We build brushless generators and need a rectifier diode that bolts to the exciter's rotating plates. Six of them, three of each polarity, make one bridge. This request covers the polarity that passes current from the wire into the plate.

1. Rating: the 25 A, 1,200 V class on our generator drawings, at 50 Hz. That is 25 A mean and 40 A rms.
2. Fault: survive one half-wave of 350 A peak lasting 10 ms.
3. Heat: carry full current with the plate at 100 °C, and start from -40 °C.
4. Mounting: an M5 stud through a plain hole of 5.3 to 5.5 mm, in plates 1 to 5 mm thick. Our fitters hold the body with an 11 mm spanner and tighten a standard M5 nut to 1 N m.
5. Space: at most 25 mm above the plate's mounting face, and at most 12 mm below that face, plate included.
6. Rotation: 3,000 rpm at 60 mm radius. At most 10 g with its fastenings, and the nut must not work loose.
7. Wire: the connecting wire ends in a 1.5 mm tail that is hooked through and soldered. The connection must take 45 N of pull along the stud's axis and 22 N sideways.
8. Surroundings: damp air and oil mist for 15 years. Nothing may reach the inside.
9. Insulation: at least 2.0 mm between the two live ends outside, both through air and over the surface. The rotor is clean and dry, or varnished.
10. Volume and cost: 300,000 a year, at a works cost of no more than €0.60 each, fastenings included.

# The design

**What the plate and the wire ask for**

A passivated silicon chip of this class loses about 27 W at 25 A and may run at 150 °C. With the plate at 100 °C I have 50 K to spend, or 1.85 K/W. A greased seat takes about 0.5 of that, which leaves 1.35 K/W from junction to seating face.

A torque of 1 N m on an M5 thread gives about 1 / (0.2 × 0.005) = 1,000 N of clamp. At 60 mm radius and 3,000 rpm, an 8 g diode pulls sideways with 0.008 × 314² × 0.06 = 47 N. Friction at 0.15 holds 150 N, so the clamp alone locates the diode and no dowel is needed.

**A gas-tight case that closes without heating the chip**

A moulded plastic body would be cheapest, but plastic lets damp through over 15 years. I choose a metal case with a glass seal. Glass fuses at about 1000 °C, far above what chip and solder stand, so cap, glass and terminal tube are made up separately. The cap then goes over the finished stack and is resistance-welded all round in dry nitrogen. The heat stays at a ring projection 0.2 mm high and 10.1 mm across. A lip inside the ring centres the cap and keeps splash out.

**Steel base, copper only where the heat needs it**

An all-copper base would conduct best, at an estimated 0.6 K/W. It loses on two counts:

- **Strength.** The thread's 14.2 mm² carries 1000 / 14.2 = 70 MPa of tension, or about 90 MPa with the tightening twist. Copper softened by the solder furnace yields below that. Annealed C10C steel yields at about 200 MPa.
- **Cost.** It takes about 5 g of copper, some 5 cents out of 60. The steel costs under one cent.

Steel conducts only a seventh as well as copper, and the plate's hole lies right under the chip. So the base has a well, 7.2 mm across at its floor, holding a copper spreader of 7 × 1.5 mm. The spreader carries heat outwards to the well's wall and to the part of the floor that bears on the plate. The floor is 1.2 mm thick, and 0.8 over the recess round the stud. I estimate 1.0 K/W with the spreader and 1.4 without it, which would miss the 1.35 allowed.

**Keeping the chip from being sheared or pushed**

Copper grows about 17 ppm/K and silicon about 3. A molybdenum disc, at about 5, goes on each side of the chip. The lower one is 6.5 mm across, wider than the chip's corners. The upper one is 4.2 mm, which leaves the edge of the chip (5 mm across flats) clear. Silicone covers that edge up to the top of the upper disc and stops there, leaving the parts above free to flex.

Above the chip, about 11.5 mm of copper grows 5 ppm/K more than the case: 11.5 × 5e-6 × 190 K = 0.011 mm from -40 to 150 °C. A straight 2.2 mm wire, 10 mm long, has a stiffness of 115,000 × 3.8 / 10 = 44 kN/mm and would push with hundreds of newtons. I put a soft copper strip, 3 × 0.6 mm and folded to an S, under the wire. It should take up the growth with about 15 N, or 1.1 MPa over the upper disc.

**Glass that the cap squeezes**

The glass ring fills the gap between the 3 mm tube and the cap's 7.6 mm bore. That gives 2.3 mm of surface. Soda-lime glass (9.2 ppm/K) and nickel-iron tube (10) nearly match. The steel cap (12) shrinks onto both as they cool and keeps the glass in compression. At 3 mm deep, the glass sees 45 / (π × 3 × 3) = 1.6 MPa of shear from the pull. The pull goes through glass and cap into the base, past the chip.

**A lug with copper inside it**

Nickel-iron suits the glass but conducts badly. If the copper wire ended at the root of the lug, the last 2.8 mm to the hole would lose about 1 W at 40 A rms. So the wire runs on to the tip, and the tube is flattened over it to 4.5 × 0.8 mm with a copper core of 1.6 mm². Beside the 1.8 mm hole 0.89 mm² of copper remains, and the 350 A half-wave warms it by about 5 K.

Sideways force bends the lug at its root, 2.8 mm below the hole's centre. There 22 N gives about 170 MPa, below the alloy's yield of roughly 250.

The whole flat is brazed before the hole is pierced. About 1.9 mm of brazed flat stays below the hole and has to keep the case shut. The braze takes 780 °C, and the lead carries heat down to solder that melts near 300, so the length of the heat pulse has to be worked out and tried.

**Processes at 300,000 a year**

- **Base:** cold-headed, with the thread rolled and only the seat, its recess and the tip turned. The well widens to 7.4 mm at its mouth so that the punch releases. A 1.2 mm neck takes the thread's run-out.
- **Cap:** deep-drawn from 0.4 mm sheet, with a 0.6 mm outside radius at the foot.
- **Spreader and discs:** blanked as plain rounds that fit either way up.
- **Relief strip:** folded on a multi-slide, and also the same either way up.
- **Lead:** headed wire with its tail extruded to about the core's section, so that flattening pushes little copper back.
- **Glass:** pressed rings, fused in a graphite jig.
- **Terminal:** parted from drawn tube.

**Bought parts**

The chip, a DIN 934 M5 nut and an external-tooth lock washer are bought. The washer's teeth bite both nut and plate.

**Order of assembly**

1. Stack spreader, lower disc, chip, upper disc, strip and lead in the base, with solder preforms, and melt them in one pass.
2. Pour and cure the silicone, then test blocking while a reject is still cheap.
3. Fuse cap, glass and tube separately, and plate them.
4. Lower the cap over the lead and weld it.
5. Still in dry nitrogen, flatten the tube on the lead and braze it. Then pierce the lug.
6. Test for leaks, forward drop and leakage current, then fit washer and nut.

**Check against the brief**

1. 25 A, 1,200 V: the chip is bought to this rating; the finished diode is to be tested. Polarity is met: the chip lies cathode down, towards the plate.
2. 350 A half-wave: the copper holds; the chip is to be tested.
3. Plate at 100 °C: 27 × 1.5 = 41 K of rise puts the junction at about 141 °C. This is an estimate, to be tested. If solder misses the well's wall, expect about 1.2 K/W and 146 °C. Cold starts are to be tested, as is fatigue of solder and strip over 15 years; the number of starts has to be asked of the buyer.
4. Mounting: reach and spanner met; whether the clamp strains the chip through the 1.2 mm floor is to be tested. With the washer flat, a 1 mm plate puts the nut 1.3 mm from the seat, just past the run-out at 1.2. A 5 mm plate needs 9.3 mm, and full thread reaches 10.2. On a plain seat the neck's root radius would be 5.28 mm across, so the stud would have to sit central in a 5.3 mm hole to seat flat. Nothing centres it: the thread has (5.3 - 5) / 2 = 0.15 mm of play each way and the radius would allow 0.01. So the whole radius is sunk into a recess turned in the seat, 5.4 mm across and 0.4 mm deep. In a 1 mm plate only the neck lies in the hole and can touch its edge, and there it is a straight 4.48 mm, so flat seating is met. The recess thins the floor to 0.8 mm, which puts 1000 / (π × 5.4 × 0.8) = 74 MPa of shear on steel that yields in shear at about 115. Bending comes on top and is still to be worked out, for a 5.5 mm hole with the stud off centre. The recess lies almost wholly over the plate's hole and so takes little from the heat's path. Clamp and heat are to be tested with it.
5. Space: met, 22.6 mm above and 10.7 mm below.
6. Mass: met, about 8 g. Nut locking is to be tested, since the washer is the only lock.
7. Wire: the 1.8 mm hole takes the tail, and the lug holds both loads. The glass and the cap's flange under sideways load are to be tested.
8. Sealing: to be tested, also after ageing in damp heat and oil. The nickel's thickness against rust must be set first.
9. Insulation: met, 2.3 mm. This is too little for open switchgear.
10. Cost: not costed, so €0.60 isn't shown; the steel base and plain blanks serve it. Part prices and process costs must be added up before release.

Trade-offs I accept:

- The diode is taller than the DO-4 outline's 20.3 mm, and its lug is wider than that outline's 4 mm, so it will not fit every DO-4 position.
- Steel costs about 0.4 K/W against copper.
- Case and plate are live, so the generator must insulate and guard them.
- A failed diode is replaced, not repaired.

design.py (build123d, millimetres) builds the pieces and their assembly, and ends with product, the parts list, where each made piece names the folder of its shop programs. Its other words: bodies: what moves as one, the first standing still; joins: how the copies of a body hold; joints: a tree, each at 0 in the pose drawn; after: joints that move first; holds_by: the pair that keeps a setting, or hand, or load; flexible: thin and springy; order: each copy with the way it comes from, and how far; show: about six seconds of the product at work; stands: false if it is held, hung or bolted down; mounted: what a wall, door or bench holds; set: formed after fitting; comes_out: pulls right out; part_of: the larger machine; in_place: wound, tied or threaded where it sits; yearly: how many are made in a year; spec: the ratings, loads, sizes and flows of such a product; tools: tool points with their payload; fills: oil, gas, sand, potting or vacuum in a vessel, not drawn.

FILE: design.py
"""Stud-mount rectifier diode, 25 A, 1200 V, DO-4 style, cathode on the stud."""
from math import sqrt

from build123d import *


# Each piece has its axis on z; heights count from the base's seating face.
# Base. DO-4 outline: stud M5 x 0.8, 10.5 to 11.5 long, hexagon for an 11 mm spanner
STUD_D, PITCH, STUD_L, STUD_POINT = 5, 0.8, 10.7, 0.5
HEX_AF, CORNER_D, CORNER_R = 11, 12.4, 1
HEX_FROM, HEX_TO, CROWN_FROM, BASE_H = 1.4, 4.1, 4.9, 5.1
COLLAR_D, COLLAR_H, SEAT_EDGE = 10.9, 1, 0.2
NECK_D, NECK_L, NECK_R = STUD_D - 0.65 * PITCH, 1.2, 0.4  # run-out of the rolled thread
RECESS_D = 5.4  # recess in the seat, NECK_R deep: keeps the neck's root radius off the edge of the plate's hole
FLOOR, WELL_D, WELL_MOUTH_D, WELL_R = 1.2, 7.2, 7.4, 0.2  # the well for the copper spreader
RIB_D, RIB_H, RIB_ROOT, RIB_CREST = 10.1, 0.2, 0.5, 0.1  # the projection for the cap's ring weld
LIP_D, LIP_ROOT_D, LIP_TOP = 7.8, 8.6, 5.7  # centres the cap, and keeps weld splash out of the well

# Cap and glass seal
CAP_D, CAP_TOP, CAP_T, FLANGE_D = 8.4, 12.7, 0.4, 10.8
FOOT_R, RIM_R, FLANGE_R = 0.6, 0.3, 0.1
CAP_BORE = CAP_D - 2 * CAP_T
CAP_AT = BASE_H + RIB_H  # on the projection's crest; it sinks 0.1 in the weld
SEAL_T = 3
MENISCUS = 0.2  # the molten glass climbs the tube

# Terminal: a tube, pressed flat with the lead inside, so that copper carries the current to the hole
TUBE_D, TUBE_WALL = 3, 0.2
TUBE_FROM = CAP_TOP - SEAL_T - 0.3
ROUND_TO, PINCH_TO, LUG_FROM, LUG_TIP = 13.8, 17.4, 17.9, 22.6  # taller than the DO-4 outline's 20.3
HOLE_D, HOLE_AT, LUG_TURN = 1.8, 20.7, 10  # DO-4 outline: lug hole 1.8
LUG_T, LUG_W = 0.8, 4.5
# height, width, thickness in the middle, width of the dent, thickness at its two ridges
PINCH = [(ROUND_TO, TUBE_D, TUBE_D, 0.2, sqrt(TUBE_D ** 2 - 0.2 ** 2)), (15.8, 3.4, 1.8, 1.4, 2.1), (PINCH_TO, 4, 1.6, 3, 1.3)]
LUG = [(LUG_FROM, 4.2), (18.4, 4.4), (19.2, LUG_W), (LUG_TIP, LUG_W)]  # height, width

# The soldered stack. Junction to seat is 1.0 K/W, solder included
SPREADER_D, SPREADER_T = 7, 1.5  # copper: leads the heat out to the well's wall, past the sink's hole
LOWER_D, UPPER_D, DISC_T = 6.5, 4.2, 0.5  # expansion discs
CHIP_AF, CHIP_T = 5, 0.3  # hexagonal chip, cathode down
# The relief strip's S takes up the lead's growth: 0.011 from -40 to 150 C puts 15 N on the stack
STRIP_W, STRIP_T, STRIP_R, STRIP_FOOT, STRIP_MIDDLE = 3, 0.6, 0.5, 2, 0.9
LEAD_D, HEAD_D, HEAD_H, HEAD_R = 2.2, 3.2, 0.7, 0.2  # headed copper wire
SPREAD = [(14.8, LEAD_D), (15.8, 2.6), (16.6, 3), (PINCH_TO, 3.6), (LUG_FROM, LUG_W)]  # height, width of the crimped lead
LOWER_AT = FLOOR + SPREADER_T
CHIP_AT = LOWER_AT + DISC_T
UPPER_AT = CHIP_AT + CHIP_T
STRIP_AT = UPPER_AT + DISC_T
LEAD_AT = STRIP_AT + 4 * STRIP_R + 3 * STRIP_T

# Nut DIN 934 M5, run up finger-tight on a thin M5 lock washer with the teeth of DIN 6798 A
NUT_AF, NUT_H, NUT_FACE_D, NUT_CORNER_D, NUT_CHAMFER = 8, 4, 7.8, 9, 0.45
WASHER_BORE, WASHER_RING, WASHER_T, TEETH = 5.3, 6.8, 0.3, 11
TOOTH = [(3.2, 1.5, 5), (3.8, 2.2, 32), (4.85, 2.8, 32)]  # radius, width, twist
WASHER_AT, WASHER_TURN, NUT_GAP, NUT_TURN = -0.75, 130, 1.4, 14


def head_outline(seat=0):
    """Half the section of the base's head as (r, z), from the seat's edge round to the well's floor."""
    return [(COLLAR_D / 2 - SEAT_EDGE, seat), (COLLAR_D / 2, SEAT_EDGE), (COLLAR_D / 2, COLLAR_H),
            (CORNER_D / 2, HEX_FROM), (CORNER_D / 2, HEX_TO), (COLLAR_D / 2, CROWN_FROM), (COLLAR_D / 2, BASE_H),
            ((RIB_D + RIB_ROOT) / 2, BASE_H), ((RIB_D + RIB_CREST) / 2, CAP_AT),
            ((RIB_D - RIB_CREST) / 2, CAP_AT), ((RIB_D - RIB_ROOT) / 2, BASE_H),
            (LIP_ROOT_D / 2, BASE_H), (LIP_D / 2, LIP_TOP), (WELL_MOUTH_D / 2, LIP_TOP), (WELL_D / 2, FLOOR), (0, FLOOR)]


def corner(sketch, r, z):
    return sketch.vertices().sort_by_distance((r, z, 0))[0]


def make_base():
    with BuildPart() as base:
        with BuildSketch(Plane.XZ) as half:
            Polygon((0, -STUD_L), (STUD_D / 2 - STUD_POINT, -STUD_L), (STUD_D / 2, STUD_POINT - STUD_L), (STUD_D / 2, -NECK_L),
                    (NECK_D / 2, -NECK_L), (NECK_D / 2, NECK_R), (RECESS_D / 2, NECK_R), (RECESS_D / 2, 0),
                    *head_outline(), align=None)
            fillet(corner(half, NECK_D / 2, NECK_R), NECK_R)
            fillet(corner(half, WELL_D / 2, FLOOR), WELL_R)
        revolve(axis=Axis.Z)
        with BuildSketch() as hexagon:
            RegularPolygon(HEX_AF / 2, 6, major_radius=False)
            fillet(hexagon.vertices(), CORNER_R)
        extrude(amount=STUD_L, both=True, mode=Mode.INTERSECT)
    return base.part


def make_cap():
    with BuildPart() as cap:
        with BuildSketch(Plane.XZ) as half:
            Polygon((CAP_BORE / 2, CAP_AT), (FLANGE_D / 2, CAP_AT), (FLANGE_D / 2, CAP_AT + CAP_T),
                    (CAP_D / 2, CAP_AT + CAP_T), (CAP_D / 2, CAP_TOP), (CAP_BORE / 2, CAP_TOP), align=None)
            fillet(corner(half, CAP_BORE / 2, CAP_AT), FOOT_R + CAP_T)
            fillet(corner(half, CAP_D / 2, CAP_AT + CAP_T), FOOT_R)
            fillet(corner(half, FLANGE_D / 2, CAP_AT + CAP_T), FLANGE_R)
            fillet(corner(half, CAP_D / 2, CAP_TOP), RIM_R)
        revolve(axis=Axis.Z)
    return cap.part


def make_seal():
    """The glass as fused, wetting cap and tube."""
    with BuildPart() as seal:
        with BuildSketch(Plane.XZ):
            with BuildLine():
                Polyline((TUBE_D / 2 + MENISCUS, CAP_TOP), (CAP_BORE / 2, CAP_TOP), (CAP_BORE / 2, CAP_TOP - SEAL_T),
                         (TUBE_D / 2, CAP_TOP - SEAL_T), (TUBE_D / 2, CAP_TOP + MENISCUS / 2))
                TangentArc((TUBE_D / 2 + MENISCUS, CAP_TOP), (TUBE_D / 2, CAP_TOP + MENISCUS / 2), tangent=(-1, 0))
            make_face()
        revolve(axis=Axis.Z)
    return seal.part


def make_pinch(wall=0):
    """Where the tube goes from round to flat, dented on both sides; with wall, the room inside it."""
    sections = []
    for z, width, middle, dent, ridge in PINCH:
        x, y = (1 - 2 * wall / width) / 2, (1 - 2 * wall / middle) / 2
        half = [ThreePointArc((dent * x, -ridge * y, z), (width * x, 0, z), (dent * x, ridge * y, z)),
                ThreePointArc((dent * x, ridge * y, z), (0, middle * y, z), (-dent * x, ridge * y, z))]
        sections.append(Face(Wire([arc.edge().rotate(Axis.Z, turn) for turn in (0, 180) for arc in half])))
    with BuildPart() as pinch:
        loft(sections)
    return pinch.part


def make_pressed_end(wall=0):
    """The pinch and the pierced lug; with wall, the room inside them."""
    pinch = make_pinch(wall)
    with BuildPart() as end:
        add(pinch)
        for z, width in LUG:
            with BuildSketch(Plane.XY.offset(z)):
                SlotOverall(width - 2 * wall, LUG_T - 2 * wall)
        loft([pinch.faces().sort_by(Axis.Z)[-1], *end.pending_faces], ruled=True)
        with BuildSketch(Plane.XZ) as hole:
            with Locations((0, HOLE_AT)):
                Circle(HOLE_D / 2)
        extrude(hole.sketch, amount=LUG_T, both=True, mode=Mode.SUBTRACT)
    return end.part


def make_terminal():
    end, room = make_pressed_end(), make_pressed_end(TUBE_WALL)
    with BuildPart() as terminal:
        add(end)
        add(room, mode=Mode.SUBTRACT)
        with BuildSketch(Plane.XY.offset(TUBE_FROM)):
            Circle(TUBE_D / 2)
            Circle(TUBE_D / 2 - TUBE_WALL, mode=Mode.SUBTRACT)
        extrude(amount=ROUND_TO - TUBE_FROM)
    return terminal.part


def make_spreader():
    with BuildPart() as spreader:
        with BuildSketch():
            Circle(SPREADER_D / 2)
        extrude(amount=SPREADER_T)
        fillet(spreader.edges().filter_by(GeomType.CIRCLE), WELL_R)
    return spreader.part


def make_disc(d):
    with BuildPart() as disc:
        with BuildSketch():
            Circle(d / 2)
        extrude(amount=DISC_T)
    return disc.part


def make_lower_disc():
    return make_disc(LOWER_D)


def make_upper_disc():
    return make_disc(UPPER_D)


def make_chip():
    with BuildPart() as chip:
        with BuildSketch():
            RegularPolygon(CHIP_AF / 2, 6, major_radius=False)
        extrude(amount=CHIP_T)
    return chip.part


def make_relief_strip():
    with BuildPart() as strip:
        with BuildLine(Plane.XZ):
            leg = PolarLine((STRIP_MIDDLE / 2 - STRIP_FOOT, STRIP_T / 2), STRIP_FOOT, 0)
            for angle, length in ((180, STRIP_MIDDLE), (-180, STRIP_FOOT)):
                bend = JernArc(leg @ 1, leg % 1, STRIP_R + STRIP_T / 2, angle)
                leg = Line(bend @ 1, bend @ 1 + (bend % 1) * length)
        with BuildSketch(Plane.YZ.shift_origin((0, 0, STRIP_T / 2)).offset(STRIP_MIDDLE / 2 - STRIP_FOOT)):
            Rectangle(STRIP_W, STRIP_T)
        sweep()
    return strip.part


def make_lead_wire(end):
    """The headed wire; end lists height and diameter, on from its shank."""
    with BuildPart() as wire:
        with BuildSketch(Plane.XZ) as half:
            Polygon((0, LEAD_AT), (HEAD_D / 2, LEAD_AT), (HEAD_D / 2, LEAD_AT + HEAD_H), (LEAD_D / 2, LEAD_AT + HEAD_H),
                    *[(d / 2, z) for z, d in end], (0, end[-1][0]), align=None)
            fillet(corner(half, LEAD_D / 2, LEAD_AT + HEAD_H), HEAD_R)
        revolve(axis=Axis.Z)
    return wire.part


def make_lead():
    """The wire keeps its section as it spreads in the pinch; its thin tail fills the lug."""
    wire, spread = make_lead_wire([(ROUND_TO, LEAD_D)]), make_lead_wire([*SPREAD, (LUG_TIP, LUG_W)])
    room = make_pressed_end(TUBE_WALL)
    with BuildPart() as lead:
        add(spread)
        add(room, mode=Mode.INTERSECT)
        add(wire)
    return lead.part


def make_junction_coat():
    """It covers the chip's edge, and stays out of the relief strip's bends."""
    inside = [make_base(), Pos(Z=LOWER_AT) * make_lower_disc(), Pos(Z=CHIP_AT) * make_chip(), Pos(Z=UPPER_AT) * make_upper_disc()]
    with BuildPart() as coat:
        with BuildSketch(Plane.XY.offset(LOWER_AT)):
            Circle(WELL_MOUTH_D / 2)
        extrude(amount=STRIP_AT - LOWER_AT)
        add(inside, mode=Mode.SUBTRACT)
    return coat.part


def make_nut():
    with BuildPart() as nut:
        with BuildSketch(Plane.XZ):
            Polygon((STUD_D / 2, 0), (NUT_FACE_D / 2, 0), (NUT_CORNER_D / 2, NUT_CHAMFER), (NUT_CORNER_D / 2, NUT_H - NUT_CHAMFER),
                    (NUT_FACE_D / 2, NUT_H), (STUD_D / 2, NUT_H), align=None)
        revolve(axis=Axis.Z)
        with BuildSketch():
            RegularPolygon(NUT_AF / 2, 6, major_radius=False)
        extrude(amount=NUT_H, mode=Mode.INTERSECT)
    return nut.part


def make_lock_washer():
    with BuildPart() as tooth:
        for r, width, twist in TOOTH:
            with BuildSketch(Plane.YZ.offset(r)):
                Rectangle(width, WASHER_T, rotation=-twist)
        loft(ruled=True)
    with BuildPart() as washer:
        Cylinder(WASHER_RING / 2, WASHER_T)
        Hole(WASHER_BORE / 2)
        with PolarLocations(0, TEETH):
            add(tooth.part)
    return washer.part


AXIS_Z = HEX_AF / 2
OUT, BACK, LUG_HOLE = [1, 0, 0], [-1, 0, 0], [HOLE_AT, 0, AXIS_Z]
NUT_OFF, SINK_TURNS = 12 * 360, 7  # the nut runs right off, or back far enough to take a heat sink

if __name__ == "__main__":
    seat = Plane((0, 0, AXIS_Z), x_dir=(0, 1, 0), z_dir=OUT).location
    assembly = Compound(children=[
        seat * make_base(),  # Base-1
        seat * Pos(Z=FLOOR) * make_spreader(),  # Spreader-1
        seat * Pos(Z=LOWER_AT) * make_lower_disc(),  # Lower disc-1
        seat * Pos(Z=CHIP_AT) * make_chip(),  # Chip-1
        seat * Pos(Z=UPPER_AT) * make_upper_disc(),  # Upper disc-1
        seat * Location((0, 0, STRIP_AT), 90) * make_relief_strip(),  # Relief strip-1
        seat * Rot(Z=LUG_TURN) * make_lead(),  # Lead-1
        seat * make_junction_coat(),  # Junction coat-1
        seat * make_cap(),  # Cap-1
        seat * make_seal(),  # Seal-1
        seat * Rot(Z=LUG_TURN) * make_terminal(),  # Terminal-1
        seat * Location((0, 0, WASHER_AT), WASHER_TURN) * make_lock_washer(),  # Lock washer-1
        seat * Location((0, 0, -NUT_GAP - NUT_H), NUT_TURN) * make_nut(),  # Nut-1
    ])

product = {
    "name": "Stud-mount rectifier diode 25 A 1200 V",
    "yearly": 300000,
    "pieces": {
        "Base": {"folder": "base", "material": "cold-heading steel C10C", "finish": "nickel",
                 "threads": [{"male": True, "d": STUD_D, "pitch": PITCH, "from": [0, 0, -STUD_L], "to": [0, 0, -NECK_L]}]},
        "Spreader": {"folder": "spreader", "material": "copper ETP", "finish": "nickel"},
        "Lower disc": {"folder": "lower_disc", "material": "molybdenum", "finish": "nickel"},
        "Chip": {"bought": "glass-passivated silicon rectifier chip 1200 V 25 A 27 W, 5 x 0.3", "material": "crystal silicon",
                 "finish": "dark grey", "grams": 0.02},
        "Upper disc": {"folder": "upper_disc", "material": "molybdenum", "finish": "nickel"},
        "Relief strip": {"folder": "relief_strip", "material": "copper ETP", "finish": "nickel"},
        "Lead": {"folder": "lead", "material": "copper ETP", "finish": "silver", "set": True},
        "Junction coat": {"folder": "junction_coat", "material": "silicone", "finish": "white rubber"},
        "Cap": {"folder": "cap", "material": "steel DC01", "finish": "nickel"},
        "Seal": {"folder": "seal", "material": "soda-lime glass", "finish": "#40349c enamel"},
        # tube drawn from strip of 51% nickel (alloy 52, 10 ppm/K): it matches the glass, which the steel cap squeezes
        "Terminal": {"folder": "terminal", "material": "nickel-iron strip", "finish": "nickel", "set": True},
        "Lock washer": {"bought": "external-tooth lock washer M5, 5.3 x 10 x 0.3", "material": "spring steel",
                        "finish": "zinc steel", "grams": 0.15, "flexible": True},
        "Nut": {"bought": "hexagon nut DIN 934 M5", "material": "steel", "finish": "nickel", "grams": 1.1,
                "threads": [{"male": False, "d": STUD_D, "pitch": PITCH, "from": [0, 0, 0], "to": [0, 0, NUT_H]}]},
    },
    "bodies": {"diode": [], "nut": ["Nut-1"], "washer": ["Lock washer-1"]},
    "joins": [
        # high-lead preforms, melted in one pass in a graphite jig that centres the stack; their 0.05 is left out
        ["Spreader-1", "Base-1", "solder"],  # to the floor, and to the wall all round
        ["Lower disc-1", "Spreader-1", "solder"],
        ["Chip-1", "Lower disc-1", "solder"],
        ["Upper disc-1", "Chip-1", "solder"],
        ["Relief strip-1", "Upper disc-1", "solder"],
        ["Lead-1", "Relief strip-1", "solder"],
        # the silicone bonds to all that it wets as it cures
        ["Junction coat-1", "Base-1", "glue"],
        ["Junction coat-1", "Lower disc-1", "glue"],
        # glaze joints: the glass itself is fused to cap and tube at about 1000 C
        ["Seal-1", "Cap-1", "glue"],
        ["Terminal-1", "Seal-1", "glue"],
        # a resistance ring weld on the base's projection
        ["Cap-1", "Base-1", "weld"],
        ["Terminal-1", "Lead-1", "crimp"],
        # a resistance braze over the whole flat shuts the case before it is pierced; the lead's silver is the filler, at 780 C
        ["Terminal-1", "Lead-1", "solder"],
    ],
    "joints": [
        {"name": "nut", "type": "screw", "on": "diode", "moves": "nut", "at": [0, 0, AXIS_Z], "axis": BACK, "pitch": PITCH,
         "range": [0, NUT_OFF], "comes_out": True, "holds_by": ["Lock washer-1", "Nut-1"]},
        {"name": "washer", "type": "slide", "on": "diode", "moves": "washer", "at": [0, 0, AXIS_Z], "axis": BACK,
         "range": [0, STUD_L + 1], "comes_out": True, "after": {"nut": NUT_OFF}},
    ],
    "order": [
        {"put": ["Base-1"]},
        {"put": ["Spreader-1"], "from": OUT, "travel": 6},
        {"put": ["Lower disc-1"], "from": OUT, "travel": 6},
        {"put": ["Chip-1"], "from": OUT, "travel": 6},
        {"put": ["Upper disc-1"], "from": OUT, "travel": 6},
        {"put": ["Relief strip-1"], "from": OUT, "travel": 6},
        {"put": ["Lead-1"], "from": OUT, "travel": 6},
        {"put": ["Junction coat-1"], "in_place": "poured"},
        {"group": "header", "steps": [
            {"put": ["Cap-1"]},
            {"put": ["Seal-1"], "from": BACK, "travel": 10},
            {"put": ["Terminal-1"], "from": OUT, "travel": 6}]},
        {"put": ["@header"], "from": OUT, "travel": 15},
        {"put": ["Lock washer-1"], "from": BACK, "travel": 14},
        {"put": ["Nut-1"], "from": BACK, "travel": 12},
    ],
    "show": [{"move": {"nut": SINK_TURNS * 360}, "seconds": 2.2}, {"move": {"washer": (SINK_TURNS - 1) * PITCH}, "seconds": 0.8},
             {"move": {"washer": 0}, "seconds": 0.8}, {"move": {"nut": 0}, "seconds": 2.2}],
    "fills": [{"in": "Cap-1", "of": "dry nitrogen gas", "litres": 0.0002}],
    "stands": False, "mounted": ["Base-1"],  # in use it is bolted to a heat sink
    "part_of": "generator's rectifier bridge",
    # volts: the peak that it blocks; amps: the mean; ka: one half-wave of surge
    "spec": {"volts": 1200, "amps": 25, "hz": 50, "ka": 0.35, "watts_lost": 27, "cooling": "heat sink at the stud", "grams": 8,
             "celsius": [-40, 150], "rpm": 3000, "size": [STUD_L + LUG_TIP, CORNER_D, HEX_AF], "mates": [["Base-1", "stud M5"]],
             "loads": [{"joint": "nut", "newton_metres": 1}, {"on": "Terminal-1", "newtons": 45, "way": OUT, "at": LUG_HOLE},
                       {"on": "Terminal-1", "newtons": 22, "way": [0, 0, -1], "at": LUG_HOLE}],
             "swap": {"pull": OUT, "grip": "Base-1", "release": "nut", "live": False, "tools": True}},
}
